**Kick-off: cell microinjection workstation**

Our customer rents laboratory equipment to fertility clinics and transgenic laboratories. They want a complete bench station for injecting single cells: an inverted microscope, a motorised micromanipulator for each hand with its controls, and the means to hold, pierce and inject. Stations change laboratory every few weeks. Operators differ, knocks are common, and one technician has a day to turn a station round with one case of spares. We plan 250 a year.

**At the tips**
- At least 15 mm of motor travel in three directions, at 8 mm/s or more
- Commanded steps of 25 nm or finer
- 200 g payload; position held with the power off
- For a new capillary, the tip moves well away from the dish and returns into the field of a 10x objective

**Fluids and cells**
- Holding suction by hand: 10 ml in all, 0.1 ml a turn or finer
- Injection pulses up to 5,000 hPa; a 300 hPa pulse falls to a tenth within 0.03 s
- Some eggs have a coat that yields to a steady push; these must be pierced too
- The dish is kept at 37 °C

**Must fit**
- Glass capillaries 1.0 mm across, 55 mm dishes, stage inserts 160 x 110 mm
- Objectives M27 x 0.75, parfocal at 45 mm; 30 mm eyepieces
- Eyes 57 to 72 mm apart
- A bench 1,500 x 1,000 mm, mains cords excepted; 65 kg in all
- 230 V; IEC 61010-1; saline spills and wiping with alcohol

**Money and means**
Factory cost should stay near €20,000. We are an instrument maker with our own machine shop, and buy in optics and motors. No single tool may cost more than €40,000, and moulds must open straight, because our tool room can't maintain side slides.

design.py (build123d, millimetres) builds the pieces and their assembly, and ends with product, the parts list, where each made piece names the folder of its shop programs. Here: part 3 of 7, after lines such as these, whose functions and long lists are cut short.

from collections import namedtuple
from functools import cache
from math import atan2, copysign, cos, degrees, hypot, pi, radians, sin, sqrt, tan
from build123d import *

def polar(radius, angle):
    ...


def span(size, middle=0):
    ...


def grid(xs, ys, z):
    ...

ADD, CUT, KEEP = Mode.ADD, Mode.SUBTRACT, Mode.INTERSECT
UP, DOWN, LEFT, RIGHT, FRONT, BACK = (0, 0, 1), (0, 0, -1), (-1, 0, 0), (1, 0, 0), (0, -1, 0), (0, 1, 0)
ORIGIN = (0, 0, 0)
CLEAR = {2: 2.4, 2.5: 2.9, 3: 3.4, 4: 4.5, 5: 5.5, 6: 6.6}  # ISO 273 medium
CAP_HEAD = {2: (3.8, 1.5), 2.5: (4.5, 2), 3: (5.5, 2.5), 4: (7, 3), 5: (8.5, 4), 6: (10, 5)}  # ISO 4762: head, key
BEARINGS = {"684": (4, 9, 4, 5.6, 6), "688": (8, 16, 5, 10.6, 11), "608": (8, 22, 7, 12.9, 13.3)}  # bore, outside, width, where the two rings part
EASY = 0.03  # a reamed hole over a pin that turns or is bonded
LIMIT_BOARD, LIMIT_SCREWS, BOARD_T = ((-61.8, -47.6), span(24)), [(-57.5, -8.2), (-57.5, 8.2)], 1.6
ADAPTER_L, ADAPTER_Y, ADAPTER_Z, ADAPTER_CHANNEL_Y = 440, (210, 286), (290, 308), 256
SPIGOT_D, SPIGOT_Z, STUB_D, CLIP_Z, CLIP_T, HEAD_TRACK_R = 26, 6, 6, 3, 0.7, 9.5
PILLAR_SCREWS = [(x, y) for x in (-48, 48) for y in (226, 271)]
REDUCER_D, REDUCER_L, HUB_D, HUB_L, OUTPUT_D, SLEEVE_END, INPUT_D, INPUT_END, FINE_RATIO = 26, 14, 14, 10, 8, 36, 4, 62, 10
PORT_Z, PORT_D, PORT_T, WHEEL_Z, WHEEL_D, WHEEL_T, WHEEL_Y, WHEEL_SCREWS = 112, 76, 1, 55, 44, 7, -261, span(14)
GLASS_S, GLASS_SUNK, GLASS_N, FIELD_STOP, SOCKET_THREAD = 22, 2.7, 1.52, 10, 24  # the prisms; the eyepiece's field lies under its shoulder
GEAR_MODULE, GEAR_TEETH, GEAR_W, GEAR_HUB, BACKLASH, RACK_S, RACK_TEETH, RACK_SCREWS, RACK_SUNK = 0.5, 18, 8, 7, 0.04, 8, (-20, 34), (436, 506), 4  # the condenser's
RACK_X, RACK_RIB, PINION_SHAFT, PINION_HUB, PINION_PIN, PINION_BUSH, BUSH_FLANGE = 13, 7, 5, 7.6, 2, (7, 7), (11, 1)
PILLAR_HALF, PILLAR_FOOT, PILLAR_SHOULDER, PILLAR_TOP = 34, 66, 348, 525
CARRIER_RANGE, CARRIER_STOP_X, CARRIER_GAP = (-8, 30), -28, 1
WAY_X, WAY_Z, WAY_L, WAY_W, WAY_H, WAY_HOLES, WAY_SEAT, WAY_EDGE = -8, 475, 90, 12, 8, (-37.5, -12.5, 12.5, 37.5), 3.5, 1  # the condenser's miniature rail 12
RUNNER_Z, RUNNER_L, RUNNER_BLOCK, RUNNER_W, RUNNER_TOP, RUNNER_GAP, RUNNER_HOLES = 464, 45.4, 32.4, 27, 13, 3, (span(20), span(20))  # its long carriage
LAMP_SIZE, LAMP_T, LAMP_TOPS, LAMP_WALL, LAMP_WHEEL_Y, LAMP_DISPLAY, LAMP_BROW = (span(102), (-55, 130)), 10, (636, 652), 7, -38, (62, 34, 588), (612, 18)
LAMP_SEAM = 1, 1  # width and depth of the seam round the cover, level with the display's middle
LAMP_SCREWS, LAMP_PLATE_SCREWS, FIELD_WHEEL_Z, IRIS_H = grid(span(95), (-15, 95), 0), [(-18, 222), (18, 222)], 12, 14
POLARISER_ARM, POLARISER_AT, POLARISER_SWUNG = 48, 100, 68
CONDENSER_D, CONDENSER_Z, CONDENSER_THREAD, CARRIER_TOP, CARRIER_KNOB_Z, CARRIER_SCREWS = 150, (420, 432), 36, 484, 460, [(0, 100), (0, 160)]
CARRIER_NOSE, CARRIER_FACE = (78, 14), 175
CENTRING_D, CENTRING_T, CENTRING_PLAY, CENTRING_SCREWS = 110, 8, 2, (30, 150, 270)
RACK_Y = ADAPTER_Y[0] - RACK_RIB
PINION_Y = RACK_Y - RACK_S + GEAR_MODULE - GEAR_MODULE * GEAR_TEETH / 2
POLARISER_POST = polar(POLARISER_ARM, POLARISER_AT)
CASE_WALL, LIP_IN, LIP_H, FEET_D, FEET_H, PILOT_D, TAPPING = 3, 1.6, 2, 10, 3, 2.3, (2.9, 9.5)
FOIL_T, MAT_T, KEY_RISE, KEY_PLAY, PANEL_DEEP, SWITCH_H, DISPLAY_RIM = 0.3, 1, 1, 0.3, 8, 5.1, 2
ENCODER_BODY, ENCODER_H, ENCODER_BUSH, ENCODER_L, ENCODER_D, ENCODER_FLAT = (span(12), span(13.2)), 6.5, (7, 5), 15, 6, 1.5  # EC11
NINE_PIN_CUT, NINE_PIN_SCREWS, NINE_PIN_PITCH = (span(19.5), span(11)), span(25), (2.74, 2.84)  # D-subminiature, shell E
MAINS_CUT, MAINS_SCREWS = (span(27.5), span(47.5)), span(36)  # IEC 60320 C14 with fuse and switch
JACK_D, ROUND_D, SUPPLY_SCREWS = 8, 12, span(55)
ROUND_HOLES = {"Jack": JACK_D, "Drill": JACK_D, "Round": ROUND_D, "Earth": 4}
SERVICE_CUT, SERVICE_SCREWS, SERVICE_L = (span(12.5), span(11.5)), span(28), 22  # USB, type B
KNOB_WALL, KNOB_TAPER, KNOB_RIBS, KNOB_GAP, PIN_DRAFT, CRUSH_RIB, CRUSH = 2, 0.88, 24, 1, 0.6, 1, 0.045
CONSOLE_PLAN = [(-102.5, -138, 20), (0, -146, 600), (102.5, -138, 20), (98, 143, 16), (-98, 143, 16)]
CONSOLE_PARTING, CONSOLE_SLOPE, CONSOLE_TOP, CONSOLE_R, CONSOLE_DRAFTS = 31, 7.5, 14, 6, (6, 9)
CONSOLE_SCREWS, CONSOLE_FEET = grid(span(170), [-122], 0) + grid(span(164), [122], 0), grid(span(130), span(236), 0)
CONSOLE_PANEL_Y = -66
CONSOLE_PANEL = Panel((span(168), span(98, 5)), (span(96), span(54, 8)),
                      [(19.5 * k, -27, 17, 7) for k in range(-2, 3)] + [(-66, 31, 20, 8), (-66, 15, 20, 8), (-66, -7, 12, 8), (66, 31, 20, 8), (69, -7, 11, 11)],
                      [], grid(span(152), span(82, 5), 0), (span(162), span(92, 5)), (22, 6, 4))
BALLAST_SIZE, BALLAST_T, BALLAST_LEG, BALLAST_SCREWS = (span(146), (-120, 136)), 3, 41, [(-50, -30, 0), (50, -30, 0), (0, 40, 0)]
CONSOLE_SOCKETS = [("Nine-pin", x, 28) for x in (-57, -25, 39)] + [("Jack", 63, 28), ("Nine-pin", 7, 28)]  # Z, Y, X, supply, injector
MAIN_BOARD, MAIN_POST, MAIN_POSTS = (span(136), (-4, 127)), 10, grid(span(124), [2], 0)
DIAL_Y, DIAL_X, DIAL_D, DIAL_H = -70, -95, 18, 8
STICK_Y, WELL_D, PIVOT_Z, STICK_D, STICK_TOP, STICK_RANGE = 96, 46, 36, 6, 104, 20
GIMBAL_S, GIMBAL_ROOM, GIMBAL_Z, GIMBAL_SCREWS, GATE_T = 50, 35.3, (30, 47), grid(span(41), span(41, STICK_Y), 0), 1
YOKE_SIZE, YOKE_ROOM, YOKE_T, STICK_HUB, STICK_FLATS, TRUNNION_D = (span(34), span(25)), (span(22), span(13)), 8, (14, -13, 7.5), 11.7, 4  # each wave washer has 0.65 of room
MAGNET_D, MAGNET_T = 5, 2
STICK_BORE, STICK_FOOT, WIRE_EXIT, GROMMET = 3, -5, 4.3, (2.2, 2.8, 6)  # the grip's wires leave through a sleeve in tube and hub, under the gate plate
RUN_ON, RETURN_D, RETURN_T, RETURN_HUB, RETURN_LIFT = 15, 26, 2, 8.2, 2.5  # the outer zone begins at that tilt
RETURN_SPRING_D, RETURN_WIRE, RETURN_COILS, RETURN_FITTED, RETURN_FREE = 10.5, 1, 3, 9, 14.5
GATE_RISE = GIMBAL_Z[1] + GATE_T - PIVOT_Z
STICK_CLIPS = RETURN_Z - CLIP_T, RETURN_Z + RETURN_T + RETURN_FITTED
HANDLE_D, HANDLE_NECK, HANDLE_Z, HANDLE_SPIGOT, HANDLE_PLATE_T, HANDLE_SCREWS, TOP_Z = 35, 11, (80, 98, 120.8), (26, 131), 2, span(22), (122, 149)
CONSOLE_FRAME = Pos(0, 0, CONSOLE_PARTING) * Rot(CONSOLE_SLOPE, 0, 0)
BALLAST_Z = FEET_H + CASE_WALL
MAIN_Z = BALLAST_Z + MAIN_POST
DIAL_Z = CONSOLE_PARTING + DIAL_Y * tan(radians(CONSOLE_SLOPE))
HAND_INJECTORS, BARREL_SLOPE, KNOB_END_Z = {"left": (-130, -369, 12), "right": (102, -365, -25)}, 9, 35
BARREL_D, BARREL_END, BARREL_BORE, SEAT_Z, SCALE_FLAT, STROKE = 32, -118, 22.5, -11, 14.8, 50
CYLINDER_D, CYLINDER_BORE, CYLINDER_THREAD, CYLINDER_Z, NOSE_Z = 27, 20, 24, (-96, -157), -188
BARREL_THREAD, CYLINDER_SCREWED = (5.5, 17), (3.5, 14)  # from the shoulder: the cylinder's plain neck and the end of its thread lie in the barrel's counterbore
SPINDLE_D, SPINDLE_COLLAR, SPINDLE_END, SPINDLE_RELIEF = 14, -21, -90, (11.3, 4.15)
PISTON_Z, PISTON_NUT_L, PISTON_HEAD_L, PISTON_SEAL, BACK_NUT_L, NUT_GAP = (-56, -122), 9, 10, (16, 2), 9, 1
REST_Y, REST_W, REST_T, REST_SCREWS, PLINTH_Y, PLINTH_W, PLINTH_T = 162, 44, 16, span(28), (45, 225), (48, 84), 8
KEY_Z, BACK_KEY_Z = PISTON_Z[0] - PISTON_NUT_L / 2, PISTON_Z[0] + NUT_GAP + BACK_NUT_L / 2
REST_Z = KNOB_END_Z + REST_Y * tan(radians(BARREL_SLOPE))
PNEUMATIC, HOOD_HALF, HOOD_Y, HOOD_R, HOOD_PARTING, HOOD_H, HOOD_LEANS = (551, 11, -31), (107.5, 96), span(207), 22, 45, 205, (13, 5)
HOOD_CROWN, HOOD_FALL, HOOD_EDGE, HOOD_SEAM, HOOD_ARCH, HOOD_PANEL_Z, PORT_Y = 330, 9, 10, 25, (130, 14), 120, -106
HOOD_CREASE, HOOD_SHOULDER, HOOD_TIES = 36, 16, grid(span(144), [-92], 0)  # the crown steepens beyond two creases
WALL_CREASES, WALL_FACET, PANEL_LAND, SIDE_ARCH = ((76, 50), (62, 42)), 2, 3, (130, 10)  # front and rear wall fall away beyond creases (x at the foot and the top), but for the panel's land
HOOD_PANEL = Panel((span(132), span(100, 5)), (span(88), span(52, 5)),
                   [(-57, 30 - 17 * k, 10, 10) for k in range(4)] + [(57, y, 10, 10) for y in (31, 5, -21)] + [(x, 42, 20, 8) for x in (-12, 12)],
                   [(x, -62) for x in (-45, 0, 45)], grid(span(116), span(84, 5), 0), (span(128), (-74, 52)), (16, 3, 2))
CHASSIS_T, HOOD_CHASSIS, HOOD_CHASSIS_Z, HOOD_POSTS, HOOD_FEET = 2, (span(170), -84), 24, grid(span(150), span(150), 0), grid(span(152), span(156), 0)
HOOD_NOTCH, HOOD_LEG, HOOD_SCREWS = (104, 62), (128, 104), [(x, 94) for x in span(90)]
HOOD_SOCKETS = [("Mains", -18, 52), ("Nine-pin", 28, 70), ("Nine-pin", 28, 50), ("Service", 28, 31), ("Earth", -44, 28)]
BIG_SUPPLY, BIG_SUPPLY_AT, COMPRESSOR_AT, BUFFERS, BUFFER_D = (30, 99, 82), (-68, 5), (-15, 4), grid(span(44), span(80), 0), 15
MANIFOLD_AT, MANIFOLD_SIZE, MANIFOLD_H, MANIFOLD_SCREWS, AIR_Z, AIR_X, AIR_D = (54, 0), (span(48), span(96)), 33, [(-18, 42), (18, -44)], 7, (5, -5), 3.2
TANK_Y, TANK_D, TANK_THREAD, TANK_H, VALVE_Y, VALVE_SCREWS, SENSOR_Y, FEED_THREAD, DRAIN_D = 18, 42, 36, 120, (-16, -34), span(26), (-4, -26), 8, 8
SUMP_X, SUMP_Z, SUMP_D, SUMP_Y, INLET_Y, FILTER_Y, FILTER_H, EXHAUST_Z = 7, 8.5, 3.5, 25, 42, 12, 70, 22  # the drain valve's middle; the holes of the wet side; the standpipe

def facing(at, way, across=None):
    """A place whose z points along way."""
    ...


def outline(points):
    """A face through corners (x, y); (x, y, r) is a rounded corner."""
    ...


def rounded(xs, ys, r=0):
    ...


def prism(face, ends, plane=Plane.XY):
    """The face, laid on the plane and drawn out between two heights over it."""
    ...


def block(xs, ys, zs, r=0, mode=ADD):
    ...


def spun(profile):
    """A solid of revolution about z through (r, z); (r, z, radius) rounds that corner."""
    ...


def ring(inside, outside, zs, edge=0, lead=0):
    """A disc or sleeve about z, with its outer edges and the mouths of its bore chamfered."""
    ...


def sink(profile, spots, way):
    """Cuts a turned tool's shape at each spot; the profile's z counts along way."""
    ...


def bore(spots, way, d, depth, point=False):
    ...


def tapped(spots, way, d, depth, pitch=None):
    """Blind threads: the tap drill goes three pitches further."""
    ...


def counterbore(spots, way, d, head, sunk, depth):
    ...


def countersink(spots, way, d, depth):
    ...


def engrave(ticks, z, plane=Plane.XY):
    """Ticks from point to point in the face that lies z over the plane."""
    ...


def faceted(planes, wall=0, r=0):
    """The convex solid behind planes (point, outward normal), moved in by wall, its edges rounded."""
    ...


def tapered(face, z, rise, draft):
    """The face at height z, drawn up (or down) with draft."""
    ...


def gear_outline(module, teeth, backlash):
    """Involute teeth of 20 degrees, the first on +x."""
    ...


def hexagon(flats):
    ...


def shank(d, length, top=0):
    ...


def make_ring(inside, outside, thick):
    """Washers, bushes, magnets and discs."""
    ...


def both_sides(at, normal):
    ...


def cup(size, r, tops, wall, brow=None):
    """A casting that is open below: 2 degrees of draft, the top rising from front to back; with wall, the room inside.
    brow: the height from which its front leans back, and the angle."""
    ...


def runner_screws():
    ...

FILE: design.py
def carrier_stops():
    """The carrier meets the heads of these two screws."""
    head = CAP_HEAD[4][0] / 2
    return [(CARRIER_STOP_X, ADAPTER_Y[0], z) for z in (CONDENSER_Z[1] + CARRIER_RANGE[0] - head, CARRIER_TOP + CARRIER_RANGE[1] + head)]


def make_pillar():
    """A rib on its face carries the rack; the rail lies against a low edge beside it."""
    half = [(PILLAR_FOOT, ADAPTER_Z[1]), (PILLAR_FOOT - 9, PILLAR_SHOULDER), (PILLAR_HALF, PILLAR_SHOULDER, 8.5), (PILLAR_HALF, PILLAR_TOP)]
    front, back = ADAPTER_Y
    with BuildPart() as pillar:
        add(prism(outline(half + [(-x, *rest) for x, *rest in reversed(half)]), (-back, -front), Plane.XZ))
        block(span(RACK_S, RACK_X), (RACK_Y, front), span(WAY_L + 6, WAY_Z))
        block((WAY_X + WAY_W / 2, RACK_X), (front - WAY_EDGE, front), span(WAY_L + 6, WAY_Z))
        add(prism(rounded(span(52), (PILLAR_SHOULDER, PILLAR_TOP - 12), 8.5), (-back, 50 - back), Plane.XZ), mode=CUT)
        bore([(*spot, ADAPTER_Z[1]) for spot in PILLAR_SCREWS], UP, CLEAR[6], PILLAR_SHOULDER - ADAPTER_Z[1])
        bore([(*spot, PILLAR_SHOULDER) for spot in PILLAR_SCREWS], UP, 11, 10)
        tapped([(*spot, PILLAR_TOP) for spot in LAMP_PLATE_SCREWS], DOWN, 6, 14)
        tapped([(RACK_X, RACK_Y, z) for z in RACK_SCREWS], BACK, 3, 10)
        tapped([(WAY_X, front, WAY_Z + z) for z in WAY_HOLES], BACK, 3, 8)
        tapped(carrier_stops(), BACK, 4, 10)
    return pillar.part


def make_condenser_carrier():
    """Its cheeks reach back past the rail's carriage and the rack; the pinion goes in from behind."""
    back, low, (nose, high), seat = ADAPTER_Y[0] - CARRIER_GAP, CONDENSER_Z[1], CARRIER_NOSE, ADAPTER_Y[0] - RUNNER_TOP
    side = outline([(nose, low), (back, low), (back, CARRIER_TOP), (CARRIER_FACE, CARRIER_TOP, 4), (CARRIER_FACE, low + high, 4.2), (nose, low + high, 8)])
    left, right = span(RACK_S + 1.2, RACK_X)
    with BuildPart() as carrier:
        add(prism(side, span(2 * PILLAR_HALF), Plane.YZ))
        block((WAY_X - RUNNER_W / 2 - 0.5, right), (seat, back), (low, CARRIER_TOP), mode=CUT)
        block((left, right), (RACK_Y - RACK_S - 0.5, back), (low, CARRIER_TOP), mode=CUT)
        add(prism(rounded((left, right + GEAR_HUB), span(20, CARRIER_KNOB_Z), 4.2), (-back, 6 - PINION_Y), Plane.XZ), mode=CUT)
        bore([(PILLAR_HALF, PINION_Y, CARRIER_KNOB_Z)], LEFT, PINION_BUSH[0], 2 * PILLAR_HALF)
        countersink(runner_screws(), BACK, 3, seat - CARRIER_FACE)
        tapped([(*spot, low) for spot in CARRIER_SCREWS], UP, 5, 9.5)
    return carrier.part


def rack_gaps():
    return [CARRIER_KNOB_Z + k * pi * GEAR_MODULE for k in range(*RACK_TEETH)]


def rack_ends():
    return rack_gaps()[0] - pi * GEAR_MODULE / 2, rack_gaps()[-1] + pi * GEAR_MODULE / 2


def rack_blank():
    with BuildPart() as bar:
        block(span(RACK_S, RACK_X), (RACK_Y - RACK_S, RACK_Y), rack_ends())
        counterbore([(RACK_X, RACK_Y - RACK_S, z) for z in RACK_SCREWS], BACK, 3, 6, RACK_SUNK, RACK_S)
    return bar.part

def make_condenser_rack():
    face, m = RACK_Y - RACK_S, GEAR_MODULE
    half = lambda depth: pi * m / 4 + BACKLASH / 2 + (m - depth) * tan(radians(20))
    with BuildPart() as rack:
        add(rack_blank())
        add([prism(outline([(face + d, z + s * half(d)) for s, d in ((-1, 0), (-1, 2.25 * m), (1, 2.25 * m), (1, 0))]), span(RACK_S, RACK_X), Plane.YZ) for z in rack_gaps()], mode=CUT)
    return rack.part


def make_condenser_pinion():
    with BuildPart() as pinion:
        add(prism(gear_outline(GEAR_MODULE, GEAR_TEETH, BACKLASH), (0, GEAR_W)))
        add(ring(0, PINION_HUB, (GEAR_W, GEAR_W + GEAR_HUB)))
        bore([ORIGIN], UP, PINION_SHAFT + 0.02, GEAR_W + GEAR_HUB)
        bore([(-PINION_HUB / 2, 0, GEAR_W + GEAR_HUB / 2)], RIGHT, PINION_PIN, PINION_HUB)
    return pinion.part


def pinion_shaft_ends():
    return -PILLAR_HALF - 10, PILLAR_HALF + 16


def make_condenser_shaft():
    """The brake's nut goes on its left end; the knob's set screw bears on a flat."""
    r = PINION_SHAFT / 2
    with BuildPart() as shaft:
        add(ring(0, PINION_SHAFT, pinion_shaft_ends(), 0.5))
        block(span(PINION_SHAFT), (r - 0.5, r), span(5, PILLAR_HALF + BUSH_FLANGE[1] + 7), mode=CUT)
        bore([(0, -r, RACK_X + GEAR_W / 2 + GEAR_HUB / 2)], BACK, PINION_PIN, PINION_SHAFT)
    return shaft.part


def make_pinion_bush():
    """z counts from under its flange."""
    with BuildPart() as bush:
        add([ring(PINION_SHAFT + EASY, PINION_BUSH[0], (-PINION_BUSH[1], 0)), ring(PINION_SHAFT + EASY, BUSH_FLANGE[0], (0, BUSH_FLANGE[1]))])
    return bush.part


def make_brake_nut():
    with BuildPart() as nut:
        add([prism(hexagon(8), (0, 4.7)), ring(0, 7.5, (4, 6.2), 0.5)])
        bore([ORIGIN], UP, PINION_SHAFT, 6.2)
    return nut.part


def make_carrier_knob():
    with BuildPart() as knob:
        add(spun([(0, 0), (8, 0), (8, 13.5), (13.5, 13.5), (15, 15), (15, 30), (13.5, 31.5), (0, 31.5)]))
        bore([ORIGIN], UP, PINION_SHAFT + 0.02, 18, True)
        bore([(0, 0, 7)], BACK, 4, 8)
    return knob.part


def centring_screws():
    """Where each of the three set screws begins, and the way out."""
    return [((*polar(CONDENSER_D / 2, a), CONDENSER_Z[1] - CENTRING_T / 2), Vector(*polar(1, a))) for a in CENTRING_SCREWS]


def make_condenser_arm():
    with BuildPart() as arm:
        with BuildSketch(Plane.XY.offset(CONDENSER_Z[0])) as plan:
            Circle(CONDENSER_D / 2)
            add(rounded(span(2 * PILLAR_HALF), (0, 190), 6))
            fillet([v for v in plan.vertices() if 60 < v.Y < 70], 10)
        extrude(amount=CONDENSER_Z[1] - CONDENSER_Z[0])
        bore([(0, 0, CONDENSER_Z[0])], UP, CONDENSER_THREAD + 2 * CENTRING_PLAY + 2, 12)
        bore([(0, 0, CONDENSER_Z[1])], DOWN, CENTRING_D + 2 * CENTRING_PLAY, CENTRING_T)
        for spot, out in centring_screws():
            bore([spot], -out, 4, (CONDENSER_D - CENTRING_D) / 2)
        bore([(*spot, CONDENSER_Z[0]) for spot in CARRIER_SCREWS], UP, CLEAR[5], 12)
    return arm.part


def make_centring_plate():
    """Three set screws push it about in the arm, until the field iris shows in the middle."""
    return make_ring(CONDENSER_THREAD, CENTRING_D, CENTRING_T)


def make_condenser_body():
    """z counts from the arm's top."""
    with BuildPart() as body:
        add(spun([(0, -34), (12, -34), (16, -26), (16, -12), (CONDENSER_THREAD / 2, -12), (CONDENSER_THREAD / 2, 0), (28, 0), (28, 10.5), (0, 10.5)]))
    return body.part


def make_condenser_ring():
    with BuildPart() as disc:
        add(prism(outline([polar(CONDENSER_D / 2 + 1 - 0.8 * (k % 2), 2.5 * k) for k in range(144)]), (0.2, 9)))
        bore([ORIGIN], UP, 56, 10)
    return disc.part


def make_condenser_lid():
    with BuildPart() as lid:
        add(ring(56, CONDENSER_D - 3, (9, 12), 1))
    return lid.part


def make_lamp_plate():
    (_, half), (front, back) = LAMP_SIZE
    with BuildPart() as plate:
        add(prism(outline([(half, front, 14), (half, back, 8), (PILLAR_HALF, back, 8.5), (PILLAR_HALF, ADAPTER_Y[1], 4),
                           (-PILLAR_HALF, ADAPTER_Y[1], 4), (-PILLAR_HALF, back, 8.5), (-half, back, 8), (-half, front, 14)]), (0, LAMP_T)))
        bore([ORIGIN], UP, SOCKET_THREAD, LAMP_T)
        bore([(*spot, 0) for spot in LAMP_PLATE_SCREWS], UP, CLEAR[6], LAMP_T)
        bore(LAMP_SCREWS + [(x, LAMP_WHEEL_Y, 0) for x in WHEEL_SCREWS], UP, CLEAR[3], LAMP_T)
        bore([(*POLARISER_POST, 0)], UP, CLEAR[5], LAMP_T)
    return plate.part


def lamp_body(wall):
    return cup(LAMP_SIZE, 14, [z - PILLAR_TOP - LAMP_T for z in LAMP_TOPS], wall, (LAMP_BROW[0] - PILLAR_TOP - LAMP_T, LAMP_BROW[1]))


def lamp_window():
    wide, high, z = LAMP_DISPLAY
    return span(wide), span(high, z - PILLAR_TOP - LAMP_T)


def lamp_seam():
    """The seam's lower edge, and what it leaves of the cover in plan."""
    z = LAMP_DISPLAY[2] - PILLAR_TOP - LAMP_T
    return z, rounded(*grown(LAMP_SIZE, -z * tan(radians(2)) - LAMP_SEAM[1]), 14 - LAMP_SEAM[1])


def make_lamp_cover():
    (front, back), (seam, core) = LAMP_SIZE[1], lamp_seam()
    with BuildPart() as cover:
        add(lamp_body(0))
        add(lamp_body(LAMP_WALL), mode=CUT)
        split(bisect_by=Plane.XY)
        add(prism(rounded(*lamp_window(), 3.2), (-front - 14, -front), Plane.XZ), mode=CUT)
        block(span(WHEEL_D + 2), (front, front + 12), (0, 16), mode=CUT)
        block(span(8.5), (back - 12, back), (0, 6), mode=CUT)  # cable way
        add(prism((rounded(*LAMP_SIZE) - core).face(), (seam, seam + LAMP_SEAM[0])), mode=CUT)
        tapped(LAMP_SCREWS, UP, 3, 7)
    return cover.part


def make_lamp_display():
    (a, b), (c, d) = lamp_window()
    front = LAMP_SIZE[1][0]
    with BuildPart() as display:
        add(prism(rounded((a + 0.05, b - 0.05), (c + 0.05, d - 0.05), 3.2), (-front - 12, -front - 2.5), Plane.XZ))
    return display.part


def make_lamp():
    with BuildPart() as lamp:
        add([ring(0, SOCKET_THREAD, (-8, 0)), ring(0, 30, (0, 70))])
        add([ring(0, 52, (z, z + 2)) for z in range(30, 70, 6)])
    return lamp.part


def make_polariser_post():
    """z counts from the lamp plate's underside."""
    with BuildPart() as post:
        add([ring(0, 14, (-27.95, 0)), ring(0, 10, (-43, -27)), ring(0, 14, (-44, -42.05))])
        bore([ORIGIN], DOWN, 5, 12)
    return post.part


def make_polariser():
    """Its arm, along x, is as long as its post stands from the beam."""
    middle = Pos(POLARISER_ARM, 0)
    with BuildPart() as holder:
        add([ring(0, 18, (-42, -28)), middle * ring(0, 64, (-42, -28), 1.5), prism(outline([(0, 7), (0, -7), (POLARISER_ARM, -20), (POLARISER_ARM, 20)]), (-40, -30))])
        add([ring(0, 10.06, (-42, -28)), middle * ring(0, 44, (-33, -28)), middle * ring(0, 44, (-42, -37))], mode=CUT)
    return holder.part


# ---------------------------------------------------------------- Cases and control panels


def inset(plan, by):
    return Face(plan.outer_wire().offset_2d(-by)) if by else plan


def capped(walls, roof, r):
    """The walls under the roof, rounded where the two meet."""
    solid = (walls & roof).solid()
    rim = min(solid.faces().filter_by(Plane.XY), key=lambda face: abs(face.center().Z))
    way = -rim.normal_at().Z
    edges = [edge for face in solid.faces() if face.normal_at().Z * way > 0.5 for edge in face.edges()]
    return solid.fillet(r, [edge for edge in edges if edges.count(edge) == 1])


def base_body(plan, draft, deep, r, wall, tilt=0, arches=()):
    """The lower half of a case, with its lip's height over the parting; with wall, the room inside; arches: from front to back, and across."""
    flare = LIP_H * tan(radians(draft))
    bench = Rot(-tilt, 0, 0) * prism(rounded(span(600), span(600)), (wall - deep, 100))
    solid = capped(tapered(inset(plan, wall - flare), LIP_H, -60, draft), bench, r - wall)
    for (radius, rise), way in zip(arches, (BACK, RIGHT)):
        solid -= facing((0, 0, rise - deep - radius), way) * ring(0, 2 * (radius + wall), span(600))
    return solid


def base_walls(plan, body):
    add(body(0))
    add(body(CASE_WALL), mode=CUT)
    add(prism(inset(plan, -5), (0, LIP_H)) - prism(inset(plan, LIP_IN), (0, LIP_H)), mode=CUT)


def upper_walls(plan, body):
    add(body(0))
    add([body(CASE_WALL), prism(inset(plan, LIP_IN - 0.15), (0, LIP_H + 0.2))], mode=CUT)


def cones(spots, d, length, within=None, mode=ADD):
    """Bosses and their pins, with a degree of draft: d at each spot, wider toward the wall that lies up (or down) from it."""
    cone = spun([(0, 0), (d / 2, 0), (d / 2 + abs(length) * tan(radians(1)), length), (0, length)])
    add([Pos(*spot) * cone & within if within else Pos(*spot) * cone for spot in spots], mode=mode)


def screw_tubes(spots, within):
    cones(spots, 10.4, -110, within)
    cones([(x, y, z - 2) for x, y, z in spots], 6.4, -110, mode=CUT)
    bore(spots, DOWN, 3.2, 2)


def screw_bosses(spots, way, within, depth, length=40):
    cones(spots, 6.2, length * way[2], within)
    sink([(0, 0), (PILOT_D / 2 + 0.05, 0), (PILOT_D / 2 + 0.05 - depth * tan(radians(PIN_DRAFT)), depth), (0, depth)], spots, way)


def notch(wide, zs, y):
    """An opening in the rear wall, from zs[0] out to the parting."""
    flare = abs(zs[1] - zs[0]) * tan(radians(3))
    half = [(wide / 2, zs[0], 4), (wide / 2 + flare, zs[1])]
    add(prism(outline(half + [(-x, *rest) for x, *rest in reversed(half)]), (-y - 40, -y), Plane.XZ), mode=CUT)


def grown(size, by):
    return [(a - by, b + by) for a, b in size]


def circle(spot, d):
    return Pos(*spot[:2]) * Face(Wire.make_circle(d / 2))


def key_faces(panel, by=0):
    return [circle((x, y), w + 2 * by) if w == h else rounded(*grown((span(w, x), span(h, y)), by), 2.5 + by) for x, y, w, h in panel.keys]


def foil_face(panel, by=0):
    ((left, right), (low, high)), (corner, sag, rise) = grown(panel.foil, by), panel.curves
    with BuildSketch() as foil:
        with BuildLine():
            for (a, b), bow in ((((right, low), (left, low)), sag), (((left, high), (right, high)), rise)):
                SagittaArc(a, b, bow) if bow else Line(a, b)
            for x in (left, right):
                Line((x, low), (x, high))
        make_face()
        for y, r in ((low, corner), (high, 8)):
            fillet([v for v in foil.vertices() if abs(v.Y - y) < 0.001], r + by)
    face = foil.sketch.face()
    return face if face.normal_at().Z > 0 else -face


def panel_cuts(panel, place):
    """The recess for the foil, and the holes for display, keys, encoders and screws."""
    face, through = Plane(place), (-CASE_WALL - 0.5, 1)
    add(prism(foil_face(panel, 0.2), (-FOIL_T, 1), face), mode=CUT)
    add([prism(hole, through, face) for hole in (rounded(*panel.window, 2.1), *key_faces(panel, KEY_PLAY))], mode=CUT)
    countersink([face.from_local_coords((x, y, -FOIL_T)) for x, y, _ in panel.screws], -face.z_dir, 3, CASE_WALL)
    if panel.knobs:
        bore([face.from_local_coords((*spot, 0)) for spot in panel.knobs], -face.z_dir, 8, CASE_WALL + 0.5)


def panel_foil(panel):
    with BuildPart() as foil:
        add(prism(foil_face(panel), (0, FOIL_T)))
        add([prism(hole, (0, FOIL_T)) for hole in (rounded(*panel.window, 2.1), *key_faces(panel, KEY_PLAY), *(circle(spot, 9) for spot in panel.knobs))], mode=CUT)
    return foil.part


def mat_sheet(panel):
    """The web that joins the keys."""
    with BuildSketch() as sheet:
        add(rounded(*grown(panel.foil, 1), 6))
        add([rounded(*grown(panel.window, DISPLAY_RIM + 0.5), 2), *(circle(spot, 20) for spot in panel.knobs)], mode=CUT)
    return sheet.sketch.face()


def key_mat(panel):
    """z counts from the wall's inner face. Its sleeves stand on the board; under each key a plunger ends just over its switch."""
    with BuildPart() as mat:
        add(prism(mat_sheet(panel), (-MAT_T, 0)))
        add([tapered(key, 0, CASE_WALL + KEY_RISE, 3) for key in key_faces(panel)])
        cones([(x, y, -PANEL_DEEP) for x, y, _ in panel.screws], 9.4, PANEL_DEEP)
        cones([(x, y, -PANEL_DEEP) for x, y, _ in panel.screws], 6.5, PANEL_DEEP, mode=CUT)
        cones([(x, y, SWITCH_H + 0.2 - PANEL_DEEP) for x, y, *_ in panel.keys], 3, PANEL_DEEP - SWITCH_H - 0.2)
    return mat.part


def panel_board(panel):
    with BuildPart() as board:
        block(*panel.board, (0, BOARD_T), 3)
        bore(panel.screws, UP, 3.2, BOARD_T)
        for x, y in panel.knobs:  # slots for the encoder's lugs
            add([prism(rounded(span(2.8, x), span(1.5, side), 0.7), (0, BOARD_T)) for side in span(11.2, y)], mode=CUT)
    return board.part


def display(panel):
    """z counts from the board's face."""
    with BuildPart() as glass:
        block(*grown(panel.window, DISPLAY_RIM), (0, PANEL_DEEP), 1.5)
        block(*grown(panel.window, -0.2), (0, PANEL_DEEP + CASE_WALL - 0.5), 2)
    return glass.part


def make_encoder_body():
    with BuildPart() as body:
        block(*ENCODER_BODY, (-ENCODER_H, 0))
        add(ring(0, ENCODER_BUSH[0], (0, ENCODER_BUSH[1])))
        add([ring(0, ENCODER_D + 0.06, (-2, ENCODER_L)), ring(0, 9.1, (-4.05, -1.95))], mode=CUT)
    return body.part


def make_encoder_shaft():
    with BuildPart() as shaft:
        add([ring(0, ENCODER_D, (-3, ENCODER_L), 0.3), ring(0, 9, (-4, -2))])
        block((ENCODER_FLAT, ENCODER_D), span(ENCODER_D), (ENCODER_BUSH[1] + 1, ENCODER_L), mode=CUT)
    return shaft.part


def knob_skin(d, high):
    ribs = lambda k: outline([polar(k * (d / 2 - 0.6 * (n % 4 > 1)), 90 * n / KNOB_RIBS) for n in range(4 * KNOB_RIBS)]).outer_wire()
    top = KNOB_TAPER * d / 2
    return Solid.make_loft([ribs(1), Pos(0, 0, high) * ribs(KNOB_TAPER)], True) & spun([(0, 0), (d, 0), (top + 1, high - 2.2), (top - 1.2, high), (0, high)])


def ribbed_knob(d, high, hub, seat):
    """A hollow knob; its hub, which begins at that height, is pushed on the flat of an encoder's shaft as far as seat. Straight crush ribs grip it."""
    roof, r, mouth = high - KNOB_WALL, d / 2 - KNOB_WALL - 0.3, 0.3
    ribs = [polar(ENCODER_D / 2 + CRUSH_RIB / 2 - CRUSH, a) for a in (100, 180, 260)] + [(ENCODER_FLAT + CRUSH_RIB / 2 - CRUSH, y) for y in (-1.5, 1.5)]
    socket = circle(ORIGIN, ENCODER_D + 2 * mouth) & rounded((-ENCODER_D, ENCODER_FLAT + mouth), span(2 * ENCODER_D))
    with BuildPart() as knob:
        add(knob_skin(d, high))
        add(spun([(0, 0), (r, 0), (r - (1 - KNOB_TAPER) * d / 2, roof, 1), (0, roof)]), mode=CUT)
        cones([(0, 0, hub)], ENCODER_D + 3, roof - hub)
        add(tapered(socket.face(), hub, roof - hub, PIN_DRAFT), mode=CUT)
        add([Pos(*spot) * ring(0, CRUSH_RIB, (hub, roof)) for spot in ribs])
        cones([(-0.7, 0, seat)], 1.6, roof - seat)
    return knob.part


def leg_face(corner, way, lean=0):
    """The outer face of a leg that is bent up at the outer corner line, and leans inward."""
    return facing(corner, Vector(way) * cos(radians(lean)) + Vector(UP) * sin(radians(lean)), Vector(UP).cross(Vector(way)))


def bend_root(t, lean=0, r=None):
    return ((r or t) + t) * tan(radians(45 + lean / 2)) + t


def leg(corner, way, wide, high, t, lean=0, r=None):
    """That leg, with its bend and a strip of the floor."""
    root, (up, back), (nx, nz) = bend_root(t, lean, r) + 1, polar(high, lean), polar(t, lean)
    section = outline([(-root, 0), (0, 0, (r or t) + t), (-back, up), (-back - nx, up - nz), (-t * tan(radians(45 + lean / 2)), t, r or t), (-root, t)])
    add(prism(section, span(wide), Plane(corner, way, Vector(way).cross(Vector(UP)))))


def socket_holes(place, sockets, t):
    face = Plane(place)
    for kind, x, y in sockets:
        at = lambda dx: face.from_local_coords((x + dx, y, 0))
        if kind in ROUND_HOLES:
            bore([at(0)], -face.z_dir, ROUND_HOLES[kind] + 0.2, t)
        else:
            cut, screws, d = {"Mains": (MAINS_CUT, MAINS_SCREWS, 3), "Nine-pin": (NINE_PIN_CUT, NINE_PIN_SCREWS, 3), "Service": (SERVICE_CUT, SERVICE_SCREWS, CLEAR[3])}[kind]
            add(prism(Pos(x, y) * rounded(*cut, 1), (-t, 0), face), mode=CUT)
            bore([at(dx) for dx in screws], -face.z_dir, d, t)


def d_shell(by=0):
    return outline([(s * (w + by), y + copysign(by, y), 2 + by) for s, w, y in ((-1, 7.4, -4), (1, 7.4, -4), (1, 8.6, 4), (-1, 8.6, 4))])


def make_nine_pin_socket():
    with BuildPart() as socket:
        block(span(31), span(12.5), (0, 1), 1.5)
        block(*grown(NINE_PIN_CUT, -0.25), (-7, 0), 1)
        add(prism(d_shell(), (1, 7)))
        bore([(NINE_PIN_PITCH[0] * k / 2, NINE_PIN_PITCH[1] * (0.5 - k % 2), 7) for k in range(-4, 5)], DOWN, 1, 5)
        bore(grid(NINE_PIN_SCREWS, [0], 0), UP, 3.2, 1)
    return socket.part


def make_jack_post():
    with BuildPart() as post:
        add([spun([*shank(3, 5), (0, 0)]), prism(hexagon(5), (0, 5))])
        bore([(0, 0, 5)], DOWN, 2.8, 4)
    return post.part


def make_nine_pin_plug():
    with BuildPart() as plug:
        add(prism(d_shell(0.5), (1.2, 7.5)))
        add(prism(outline([(-15.5, 7.5), (15.5, 7.5), (15.5, 24, 4), (6, 42), (-6, 42), (-15.5, 24, 4)]), span(15), Plane.XZ))
        add(ring(0, 8, (42, 52), 1))
        add(prism(d_shell(-0.02), (1, 7)), mode=CUT)
    return plug.part


def mains_nose(by=0):
    half = [(11.5 + by, -21), (11.5 + by, -10), (6.5, -5)]
    return outline(half + [(-x, y) for x, y in reversed(half)])


def make_mains_socket():
    with BuildPart() as inlet:
        add(prism(outline([(s * x, y * s, 2) for s in (1, -1) for x, y in ((15.5, -26), (23, 0), (15.5, 26))]), (0, 3)))
        block(*grown(MAINS_CUT, -0.15), (-24, 0), 1)
        block(span(24), (8.5, 23), (3, 4), 1)  # the rocker's frame
        add(prism(outline([(-9.5, 4), (9.5, 4), (9.5, 4.5), (0, 5), (-9.5, 7)]), (-21, -10.5), Plane.XZ))
        block(span(22), (-2.5, 7), (3, 4), 0.5)  # fuse drawer
        block(span(5), (-2.5, -1.5), (3, 4), mode=CUT)
        add(prism(mains_nose(), (-14, 3)), mode=CUT)
        bore(grid(MAINS_SCREWS, [0], 0), UP, 3.2, 3)
    return inlet.part


def make_mains_plug():
    with BuildPart() as plug:
        add(prism(mains_nose(0.02), (-14, 3.5)))
        block(span(26), span(20, -13), (3.5, 30), 4)
        add(Pos(0, -13, 0) * ring(0, 11, (30, 46), 1.5))
    return plug.part


def make_jack_socket():
    with BuildPart() as jack:
        add(spun([(0, -13), (3.25, -13), (3.25, -8), (JACK_D / 2, -8), (JACK_D / 2, 0), (5, 0), (5, 2), (2.75, 2), (2.75, -7), (0, -7)]))
    return jack.part


def make_jack_plug():
    with BuildPart() as plug:
        add(spun([(0, -7), (2.76, -7), (2.76, 2.3), (5, 2.3), (5, 20), (3, 32), (0, 32)]))
    return plug.part


def make_round_socket(d=ROUND_D):
    r = d / 2
    with BuildPart() as socket:
        add(spun([(0, -14), (r - 2, -14), (r - 2, -10), (r, -10), (r, 0), (r + 1.5, 0), (r + 1.5, 2), (r, 2), (r, 7), (r - 1.5, 7), (r - 1.5, -1), (0, -1)]))
    return socket.part


def make_round_plug(d=ROUND_D):
    r = d / 2
    with BuildPart() as plug:
        add(spun([(0, -1), (r - 1.49, -1), (r - 1.49, 7.2), (r + 1.5, 7.2), (r + 1.5, 14), (r - 0.2, 14), (r - 0.2, 28), (r - 2.5, 34), (0, 34)]))
    return plug.part


def make_service_socket():
    """It lies behind the plate."""
    with BuildPart() as socket:
        block(span(36), span(12), (-5, 0), 3)
        block(span(16), span(14), (-SERVICE_L, 0), 1)
        block(span(8.5), span(7.8), (-9, 0), mode=CUT)
        bore(grid(SERVICE_SCREWS, [0], 0), DOWN, 3, 5)
    return socket.part


def make_thin_nut(d):
    with BuildPart() as nut:
        add(prism(hexagon({8: 13, 12: 18}[d]), (0, d / 2)))
        bore([ORIGIN], UP, d, d)
    return nut.part


def make_earth_nut():
    with BuildPart() as nut:
        add(prism(hexagon(7), (0, 3.2)))
        bore([ORIGIN], UP, 4, 3.2)
    return nut.part


def boxed_unit(size):
    """A power supply or amplifier in its tin, with two tapped holes below and a row of terminals."""
    wide, long, high = size
    with BuildPart() as unit:
        block(span(wide), span(long), (0, high), 1)
        block(span(wide), (long / 2 - 12, long / 2), (high - 12, high), mode=CUT)
        bore(grid([0], SUPPLY_SCREWS, 0), UP, 3, 5)
    return unit.part


# ---------------------------------------------------------------- Console


def on_parting(x, y, z):
    """A point of the bench's frame in that of shell and base."""
    return (CONSOLE_FRAME.inverse() * Pos(x, y, z)).position


@cache
def console_upper(wall):
    return capped(tapered(inset(outline(CONSOLE_PLAN), wall), 0, 30, CONSOLE_DRAFTS[0]), prism(rounded(span(400), span(400)), (0, CONSOLE_TOP - wall)), CONSOLE_R - wall)


@cache
def console_lower(wall):
    return base_body(outline(CONSOLE_PLAN), CONSOLE_DRAFTS[1], CONSOLE_PARTING - FEET_H, CONSOLE_R, wall, CONSOLE_SLOPE)


def console_panel_place():
    return Pos(0, CONSOLE_PANEL_Y, CONSOLE_TOP)


def dial_notch(zs):
    y = on_parting(0, DIAL_Y, DIAL_Z).Y
    bore([(DIAL_X, y, 0)], LEFT, 8, 12)
    block((DIAL_X - 12, DIAL_X), span(8, y), zs, mode=CUT)


def make_console_shell():
    well = on_parting(0, STICK_Y, CONSOLE_PARTING + CONSOLE_TOP + STICK_Y * tan(radians(CONSOLE_SLOPE))).Y
    with BuildPart() as shell:
        upper_walls(outline(CONSOLE_PLAN), console_upper)
        screw_bosses(CONSOLE_SCREWS, UP, console_upper(1), CONSOLE_TOP - CASE_WALL)
        add(Pos(0, well, CONSOLE_TOP) * spun([(0, -1), (WELL_D / 2 + 3, -1), (WELL_D / 2 + 3, 0), (WELL_D / 2 + 2, 0.8), (0, 0.8)]))
        cones([(0, well, CONSOLE_TOP - CASE_WALL)], WELL_D, 5, mode=CUT)
        panel_cuts(CONSOLE_PANEL, console_panel_place())
        dial_notch((-1, 0))
    return shell.part


def make_console_base():
    with BuildPart() as base:
        base_walls(outline(CONSOLE_PLAN), console_lower)
        screw_tubes(CONSOLE_SCREWS, console_lower(1))
        bore([on_parting(x, y, FEET_H - 1) for x, y, _ in BALLAST_SCREWS], UP, 4.2, CASE_WALL + 2)
        notch(BALLAST_SIZE[0][1] * 2 + 1, (-30, LIP_H + 1), 130)
        dial_notch((0, LIP_H))
    return base.part


def ballast_face():
    return leg_face((0, BALLAST_SIZE[1][1], 0), BACK)


def make_ballast_plate():
    """It steadies the console, and carries boards, gimbal, sockets and dial."""
    (left, _), (front, back), t = *BALLAST_SIZE, BALLAST_T
    with BuildPart() as plate:
        add(prism(outline([(left, front, 4), (-left, front, 4), (-left, back - bend_root(t)), (left, back - bend_root(t))]), (0, t)))
        block((DIAL_X + bend_root(t), left + 5), span(20, DIAL_Y), (0, t))
        leg((0, back, 0), BACK, -2 * left, BALLAST_LEG, t)
        leg((DIAL_X, DIAL_Y, 0), LEFT, 20, DIAL_Z - BALLAST_Z + 7, t)
        socket_holes(ballast_face(), CONSOLE_SOCKETS, t)
        bore([(DIAL_X, DIAL_Y, DIAL_Z - BALLAST_Z)], RIGHT, ENCODER_BUSH[0], t)
        bore(BALLAST_SCREWS, UP, 3, t)
        bore(MAIN_POSTS + GIMBAL_SCREWS, UP, 4.2, t)
    return plate.part


def make_main_board():
    with BuildPart() as board:
        block(*MAIN_BOARD, (0, BOARD_T), 3)
        bore(MAIN_POSTS + GIMBAL_SCREWS, UP, 3.2, BOARD_T)
    return board.part


def make_gimbal_frame():
    """It stands on four legs over the Hall sensor; y and z as on the bench."""
    gap, foot, half = span(GIMBAL_S - 18), MAIN_Z + BOARD_T, GIMBAL_S / 2
    with BuildPart() as frame:
        block(span(GIMBAL_S), span(GIMBAL_S, STICK_Y), (foot, GIMBAL_Z[1]), 3)
        block(span(GIMBAL_ROOM), span(GIMBAL_ROOM, STICK_Y), (foot, GIMBAL_Z[1]), 4.2, CUT)
        block(gap, span(GIMBAL_S, STICK_Y), (foot, GIMBAL_Z[0]), mode=CUT)
        block(span(GIMBAL_S), [STICK_Y + y for y in gap], (foot, GIMBAL_Z[0]), mode=CUT)
        bore(GIMBAL_SCREWS, UP, CLEAR[3], GIMBAL_Z[1])
        bore([(-half, STICK_Y, PIVOT_Z)], RIGHT, TRUNNION_D + EASY, GIMBAL_S)
    return frame.part


def make_gimbal_yoke():
    with BuildPart() as yoke:
        block(*YOKE_SIZE, span(YOKE_T), 4)
        block(*YOKE_ROOM, span(YOKE_T), 2.1, CUT)
        bore([(YOKE_SIZE[0][0], 0, 0)], RIGHT, TRUNNION_D, 2 * YOKE_SIZE[0][1])
        bore([(0, YOKE_SIZE[1][0], 0)], BACK, TRUNNION_D + EASY, 2 * YOKE_SIZE[1][1])
    return yoke.part


def make_gate_plate():
    """The stick meets its opening at the end of its tilt, whichever way it leans."""
    opening = 2 * (GATE_RISE * tan(radians(STICK_RANGE)) + STICK_D / 2 / cos(radians(STICK_RANGE))) + 0.1
    with BuildPart() as gate:
        block(span(GIMBAL_S), span(GIMBAL_S, STICK_Y), (0, GATE_T), 3)
        bore([(0, STICK_Y, 0)], UP, round(opening, 1), GATE_T)
        bore(GIMBAL_SCREWS, UP, CLEAR[3], GATE_T)
    return gate.part


def make_return_ring():
    """It slides on the stick. In the outer zone its rim stands on the gate plate, and the spring rights the stick."""
    h, r, hub, top = STICK_D / 2 + 0.05, RETURN_D / 2, RETURN_HUB / 2, RETURN_T + RETURN_FITTED - RETURN_LIFT
    with BuildPart() as disc:
        add(spun([(h, 0), (r, 0), (r, 1), (r - 1, RETURN_T), (hub, RETURN_T), (hub, top), (h, top)]))
    return disc.part


def make_return_spring():
    return make_ring(RETURN_SPRING_D - 2 * RETURN_WIRE, RETURN_SPRING_D, RETURN_FITTED)


def make_stick():
    """A tube for the grip's wires; z counts from the pivot. It is knurled where the grip is pressed on."""
    with BuildPart() as stick:
        add(ring(STICK_BORE, STICK_D, (STICK_FOOT, STICK_TOP - PIVOT_Z), 0.4))
        add([ring(5, STICK_D + 1, (z - 0.05, z + CLIP_T + 0.05)) for z in STICK_CLIPS], mode=CUT)  # for DIN 6799 clips
        bore([(0, -STICK_D / 2, 0)], BACK, TRUNNION_D + 0.1, STICK_D)
        bore([(0, 0, WIRE_EXIT)], RIGHT, GROMMET[1], STICK_D)
    return stick.part


def make_stick_hub():
    """The tube is bonded in it, and the trunnion pin goes through both."""
    d, low, high = STICK_HUB
    with BuildPart() as hub:
        add(spun([(0, low), (d / 2 - 2, low), (d / 2, low + 2), (d / 2, high - 1), (d / 2 - 1, high), (0, high)]))
        block(span(2 * d), span(STICK_FLATS), (low, high), mode=KEEP)
        bore([(0, 0, high)], DOWN, STICK_D + EASY, high - STICK_FOOT + 1, True)
        bore([(0, 0, low)], UP, MAGNET_D + 0.1, MAGNET_T)
        bore([(0, -STICK_FLATS / 2, 0)], BACK, TRUNNION_D, STICK_FLATS)
        bore([(0, 0, WIRE_EXIT)], RIGHT, GROMMET[1], d)
    return hub.part


def handle_profile():
    (foot, neck, top), (spigot, seat), r, n = HANDLE_Z, HANDLE_SPIGOT, HANDLE_D / 2, HANDLE_NECK / 2
    return [(STICK_D / 2 - 0.015, foot), (n - 1, foot), (n, neck - 2), (n + 2, neck), (r - 5, neck + 1), (r, top), (spigot / 2, top), (spigot / 2, seat),
            (9.1, seat), (9.1, seat - 12), (2, seat - 12), (2, STICK_TOP), (STICK_D / 2 - 0.015, STICK_TOP)]


def make_stick_grip():
    with BuildPart() as grip:
        add(spun(handle_profile()))
        bore(grid(HANDLE_SCREWS, [0], HANDLE_SPIGOT[1]), DOWN, 1.7, 7, True)
    return grip.part


def make_encoder_plate():
    with BuildPart() as plate:
        add(ring(ENCODER_BUSH[0], HANDLE_SPIGOT[0] + 1, (0, HANDLE_PLATE_T)))
        bore(grid(HANDLE_SCREWS, [0], 0), UP, 2.4, HANDLE_PLATE_T)
    return plate.part


def make_stick_top():
    return ribbed_knob(HANDLE_D, TOP_Z[1] - TOP_Z[0], HANDLE_SPIGOT[1] + ENCODER_BUSH[1] + 1.5 - TOP_Z[0], HANDLE_SPIGOT[1] + ENCODER_L - TOP_Z[0])


def make_stick_button():
    with BuildPart() as button:
        add(spun([(0, 0), (9, 0), (9, 1.5), (4, 3, 15), (0, 3)]))
    return button.part


def make_dial():
    return ribbed_knob(DIAL_D, DIAL_H, 0, DIAL_H - KNOB_WALL - 1)


def make_console_foil():
    return panel_foil(CONSOLE_PANEL)


def make_console_key_mat():
    return key_mat(CONSOLE_PANEL)


def make_console_panel_board():
    return panel_board(CONSOLE_PANEL)


# ---------------------------------------------------------------- Hand injector


def barrel_profile():
    r, seat, bore_, case = BARREL_D / 2, BEARINGS["608"][1] / 2, BARREL_BORE / 2, REDUCER_D / 2 + 0.02
    front, (start, end), t = SEAT_Z - BEARINGS["608"][2], (BARREL_END + z for z in BARREL_THREAD), CYLINDER_THREAD / 2
    return [(case, REDUCER_L), (case, 0), (9, 0), (9, SEAT_Z), (seat, SEAT_Z), (seat, front), (bore_, front), (bore_, end), (t, end), (t, start), (t + EASY, start),
            (t + EASY, BARREL_END + 0.4), (t + EASY + 0.4, BARREL_END), (r - 2, BARREL_END), (r, BARREL_END + 6), (r, REDUCER_L - 0.5), (r - 0.5, REDUCER_L)]


def barrel_ticks():
    """One for each millilitre; x across the flat, y along the barrel toward its nose."""
    step = 1000 / (pi * CYLINDER_BORE**2 / 4)
    return [((2.5, -KEY_Z + k * step), (5.6 if k % 5 == 0 else 4.4, -KEY_Z + k * step)) for k in range(-7, 8)]


def make_barrel():
    with BuildPart() as barrel:
        add(spun(barrel_profile()))
        run, middle = STROKE + BACK_KEY_Z - KEY_Z, (BACK_KEY_Z + KEY_Z) / 2
        block(span(BARREL_D), (SCALE_FLAT, BARREL_D), span(run + 12, middle), mode=CUT)
        top = Plane(ORIGIN, RIGHT, BACK)
        add(prism(rounded(span(5.6), span(run + 6.6, -middle), 2.75), (0, BARREL_D), top), mode=CUT)
        engrave(barrel_ticks(), SCALE_FLAT, top)
        bore([(0, 0, -HUB_L / 2)], FRONT, 4.5, BARREL_D)  # way to the set screw on the spindle
        bore([(0, 0, REDUCER_L / 2)], FRONT, 4, BARREL_D)
    return barrel.part

def make_spindle():
    """Its thread runs out into an undercut, so that the back nut comes up to the collar."""
    r, j, shoulder, (core, relief) = SPINDLE_D / 2, OUTPUT_D / 2, SEAT_Z - BEARINGS["608"][2], SPINDLE_RELIEF
    with BuildPart() as spindle:
        add(spun([(0, SPINDLE_END), (r - 1.4, SPINDLE_END), (r, SPINDLE_END + 1.4), (r, SPINDLE_COLLAR), (8.5, SPINDLE_COLLAR), (8.5, shoulder - 1), (6, shoulder - 1), (6, shoulder),
                  (j, shoulder), (j, -1.9), (j - 0.4, -1.5), (0, -1.5)]))
        add(ring(core, SPINDLE_D + 1, (SPINDLE_COLLAR - relief, SPINDLE_COLLAR)), mode=CUT)
    return spindle.part


def piston_profile():
    (back, front), r, skirt, waist = PISTON_Z, SPINDLE_D / 2, BARREL_BORE / 2 - 0.05, CYLINDER_BORE / 2 - 0.3
    nut = back - PISTON_NUT_L
    return [(r, back), (r, nut), (r + 0.5, nut), (r + 0.5, front), (waist, front), (waist, nut), (skirt, nut), (skirt, back - 0.5), (skirt - 0.5, back)]


def make_piston_nut():
    with BuildPart() as nut:
        add(spun(piston_profile()))
        bore([(0, 0, KEY_Z)], BACK, 3, BARREL_BORE)
    return nut.part


def make_back_nut():
    """A wave spring holds it off the piston nut, so that the two lie on opposite flanks and the piston turns back at once."""
    with BuildPart() as nut:
        add(ring(SPINDLE_D, BARREL_BORE - 0.1, span(BACK_NUT_L, BACK_KEY_Z), 0.4))
        bore([(0, 0, BACK_KEY_Z)], BACK, 3, BARREL_BORE)
    return nut.part


def make_piston_head():
    """z counts from the nut's end; the groove takes an O-ring 16 x 2."""
    r, spigot, (a, b) = CYLINDER_BORE / 2 - 0.05, SPINDLE_D / 2 + 0.47, span(2.65, -PISTON_HEAD_L / 2)
    with BuildPart() as head:
        add(spun([(0, -PISTON_HEAD_L), (r - 0.8, -PISTON_HEAD_L), (r, 0.8 - PISTON_HEAD_L), (r, a), (8.3, a), (8.3, b), (r, b), (r, 0), (spigot, 0), (spigot, 5.5), (spigot - 0.5, 6), (0, 6)]))
    return head.part


def make_cylinder():
    (mouth, floor), r, h, t = CYLINDER_Z, CYLINDER_D / 2, CYLINDER_BORE / 2, CYLINDER_THREAD / 2
    with BuildPart() as cylinder:
        add(spun([(h + 0.5, mouth), (h, mouth - 1.5), (h, floor), (2.1, floor), (2.1, NOSE_Z + 5), (2.5, NOSE_Z + 5), (2.5, NOSE_Z), (r - 3, NOSE_Z), (r, NOSE_Z + 8), (r, BARREL_END),
                  (t, BARREL_END), (t, BARREL_END + CYLINDER_SCREWED[1] - 1), (t - 1, BARREL_END + CYLINDER_SCREWED[1]), (t - 1, mouth)]))
    return cylinder.part


def make_barrel_rest():
    """Its bore slopes with the barrel; z as on the bench."""
    foot, along = FEET_H + PLINTH_T, Vector(0, *polar(1, BARREL_SLOPE))
    with BuildPart() as rest:
        add(prism(outline([(-REST_W / 2, foot), (REST_W / 2, foot), (REST_W / 2, REST_Z + 22, 21), (-REST_W / 2, REST_Z + 22, 21)]), span(REST_T), Plane.XZ))
        bore([Vector(0, 0, REST_Z) - along * 20], along, BARREL_D + 0.05, 40)
        bore([(0, 0, REST_Z)], RIGHT, 4, REST_W)
        tapped(grid(REST_SCREWS, [0], foot), UP, 4, 10)
    return rest.part


def make_injector_foot():
    """It reaches forward under the knobs: the injector bears 30 N on the fine one."""
    with BuildPart() as foot:
        half = [(wide / 2, y, 12) for wide, y in zip(PLINTH_W, PLINTH_Y)]
        add(prism(outline(half + [(-x, *rest) for x, *rest in reversed(half)]), (0, PLINTH_T)))
        countersink(grid(REST_SCREWS, [REST_Y], 0), UP, 4, PLINTH_T)
    return foot.part


# ---------------------------------------------------------------- Pneumatic injector


def hood_plan(wall=0, z=0):
    """The section at that height: it narrows toward the rear."""
    (lean, slope), (wide, narrow) = (z * tan(radians(a)) + wall for a in HOOD_LEANS), HOOD_HALF
    front, back = HOOD_Y[0] + lean, HOOD_Y[1] - slope
    half = lambda y: wide + (narrow - wide) * (y - HOOD_Y[0]) / (HOOD_Y[1] - HOOD_Y[0]) - slope
    return outline([(s * half(y), y, HOOD_R - wall) for s, y in ((-1, front), (1, front), (1, back), (-1, back))])


def hood_walls(wall):
    return Solid.make_loft([Pos(0, 0, z) * hood_plan(wall, z).outer_wire() for z in (0, HOOD_H + 10)], True)


def creased_walls():
    facets, fall = [], tan(radians(WALL_FACET))
    for way, y, lean, (foot, top) in zip((-1, 1), HOOD_Y, HOOD_LEANS, WALL_CREASES):
        facets += both_sides((foot, y, 0), (fall, way, tan(radians(lean)) + fall * (foot - top) / HOOD_H))
    land = prism(foil_face(HOOD_PANEL, PANEL_LAND), (-CASE_WALL, 1), Plane(hood_panel_place()))
    return hood_walls(0) & (faceted(facets) + land)


@cache
def hood_body(wall):
    """The crowned top stands back from the walls at a seam."""
    ridge = Pos(0, -48, HOOD_H) * Rot(-HOOD_FALL, 0, 0)
    crown = ridge * facing((0, 0, -HOOD_CROWN), BACK, RIGHT) * ring(0, 2 * (HOOD_CROWN - wall), span(600))
    drop = HOOD_CROWN - sqrt(HOOD_CROWN**2 - HOOD_CREASE**2)
    crown &= ridge * faceted(both_sides((HOOD_CREASE, 0, -drop), (tan(radians(HOOD_SHOULDER)), 0, 1)), wall)
    top = capped(hood_walls(wall or 0.7), crown, HOOD_EDGE - wall)
    return top if wall else top + creased_walls().split(Plane(ridge).offset(-HOOD_SEAM), Keep.BOTTOM)


@cache
def hood_lower(wall):
    return base_body(hood_plan(), 5, HOOD_PARTING - FEET_H, 7, wall, arches=(HOOD_ARCH, SIDE_ARCH))


def hood_panel_place():
    return Pos(0, HOOD_Y[0] + HOOD_PANEL_Z * tan(radians(HOOD_LEANS[0])), HOOD_PANEL_Z) * Rot(90 - HOOD_LEANS[0], 0, 0)


def hood_rear():
    """The corner of the chassis, whose leg lies against the inside of the hood."""
    return 0, HOOD_Y[1] - CASE_WALL + (HOOD_PARTING - HOOD_CHASSIS_Z) * tan(radians(HOOD_LEANS[1])), 0


def hood_rear_face():
    return leg_face(hood_rear(), BACK, HOOD_LEANS[1])


def moulded_hood():
    with BuildPart() as hood:
        upper_walls(hood_plan(), hood_body)
        add([tapered(rounded(span(2, x), (HOOD_Y[0] + CASE_WALL - 0.5, y - 2)), LIP_H + 1, 30, -0.5) & hood_body(1) for x, y, _ in HOOD_TIES])
        screw_bosses(HOOD_TIES, UP, hood_body(1), 24, 70)
        notch(HOOD_NOTCH[0], (HOOD_NOTCH[1], -1), 80)
    return hood.part


def make_hood():
    face, rear = Plane(hood_panel_place()), Plane(Pos(0, 0, HOOD_CHASSIS_Z - HOOD_PARTING) * hood_rear_face())
    with BuildPart() as hood:
        add(moulded_hood())
        panel_cuts(HOOD_PANEL, hood_panel_place())
        bore([face.from_local_coords((0, PORT_Y, 0))], -face.z_dir, ROUND_D + 0.2, CASE_WALL + 1)
        bore([rear.from_local_coords((*spot, -1)) for spot in HOOD_SCREWS], rear.z_dir, CLEAR[3], CASE_WALL + 2)
    return hood.part


def drain(z):
    """Under the drain valve's outlet."""
    return around(MANIFOLD_AT, [(SUMP_X + AIR_X[1], INLET_Y)], z)[0]


def make_hood_base():
    with BuildPart() as base:
        base_walls(hood_plan(), hood_lower)
        screw_tubes(HOOD_TIES, hood_lower(1))
        screw_bosses([(x, y, HOOD_CHASSIS_Z - HOOD_PARTING) for x, y, _ in HOOD_POSTS], DOWN, hood_lower(1), HOOD_CHASSIS_Z - FEET_H - CASE_WALL)
        cones([drain(-HOOD_PARTING)], DRAIN_D, 12, mode=CUT)  # also the compressor's intake
        notch(HOOD_LEG[0] + 2, (HOOD_CHASSIS_Z - HOOD_PARTING - 1, LIP_H + 1), 90)
    return base.part


def around(at, spots, z=0):
    return [(at[0] + x, at[1] + y, z) for x, y, *_ in spots]


def chassis(size, corner, wide, high, lean, sockets, holes):
    (xs, front), t = size, CHASSIS_T
    block(xs, (front, corner[1] - bend_root(t, lean)), (0, t), 4)
    leg(corner, BACK, wide, high, t, lean)
    socket_holes(leg_face(corner, BACK, lean), sockets, t)
    bore(holes, UP, CLEAR[3], t)


def make_hood_chassis():
    rear = Plane(hood_rear_face())
    with BuildPart() as sheet:
        chassis(HOOD_CHASSIS, hood_rear(), *HOOD_LEG, HOOD_LEANS[1], HOOD_SOCKETS, HOOD_POSTS + around(BIG_SUPPLY_AT, grid([0], SUPPLY_SCREWS, 0)))
        bore(around(COMPRESSOR_AT, BUFFERS) + around(MANIFOLD_AT, MANIFOLD_SCREWS), UP, CLEAR[4], CHASSIS_T)
        bore([drain(0)], UP, DRAIN_D + 3, CHASSIS_T)
        bore([rear.from_local_coords((*spot, 0)) for spot in HOOD_SCREWS], -rear.z_dir, 3, CHASSIS_T)
    return sheet.part
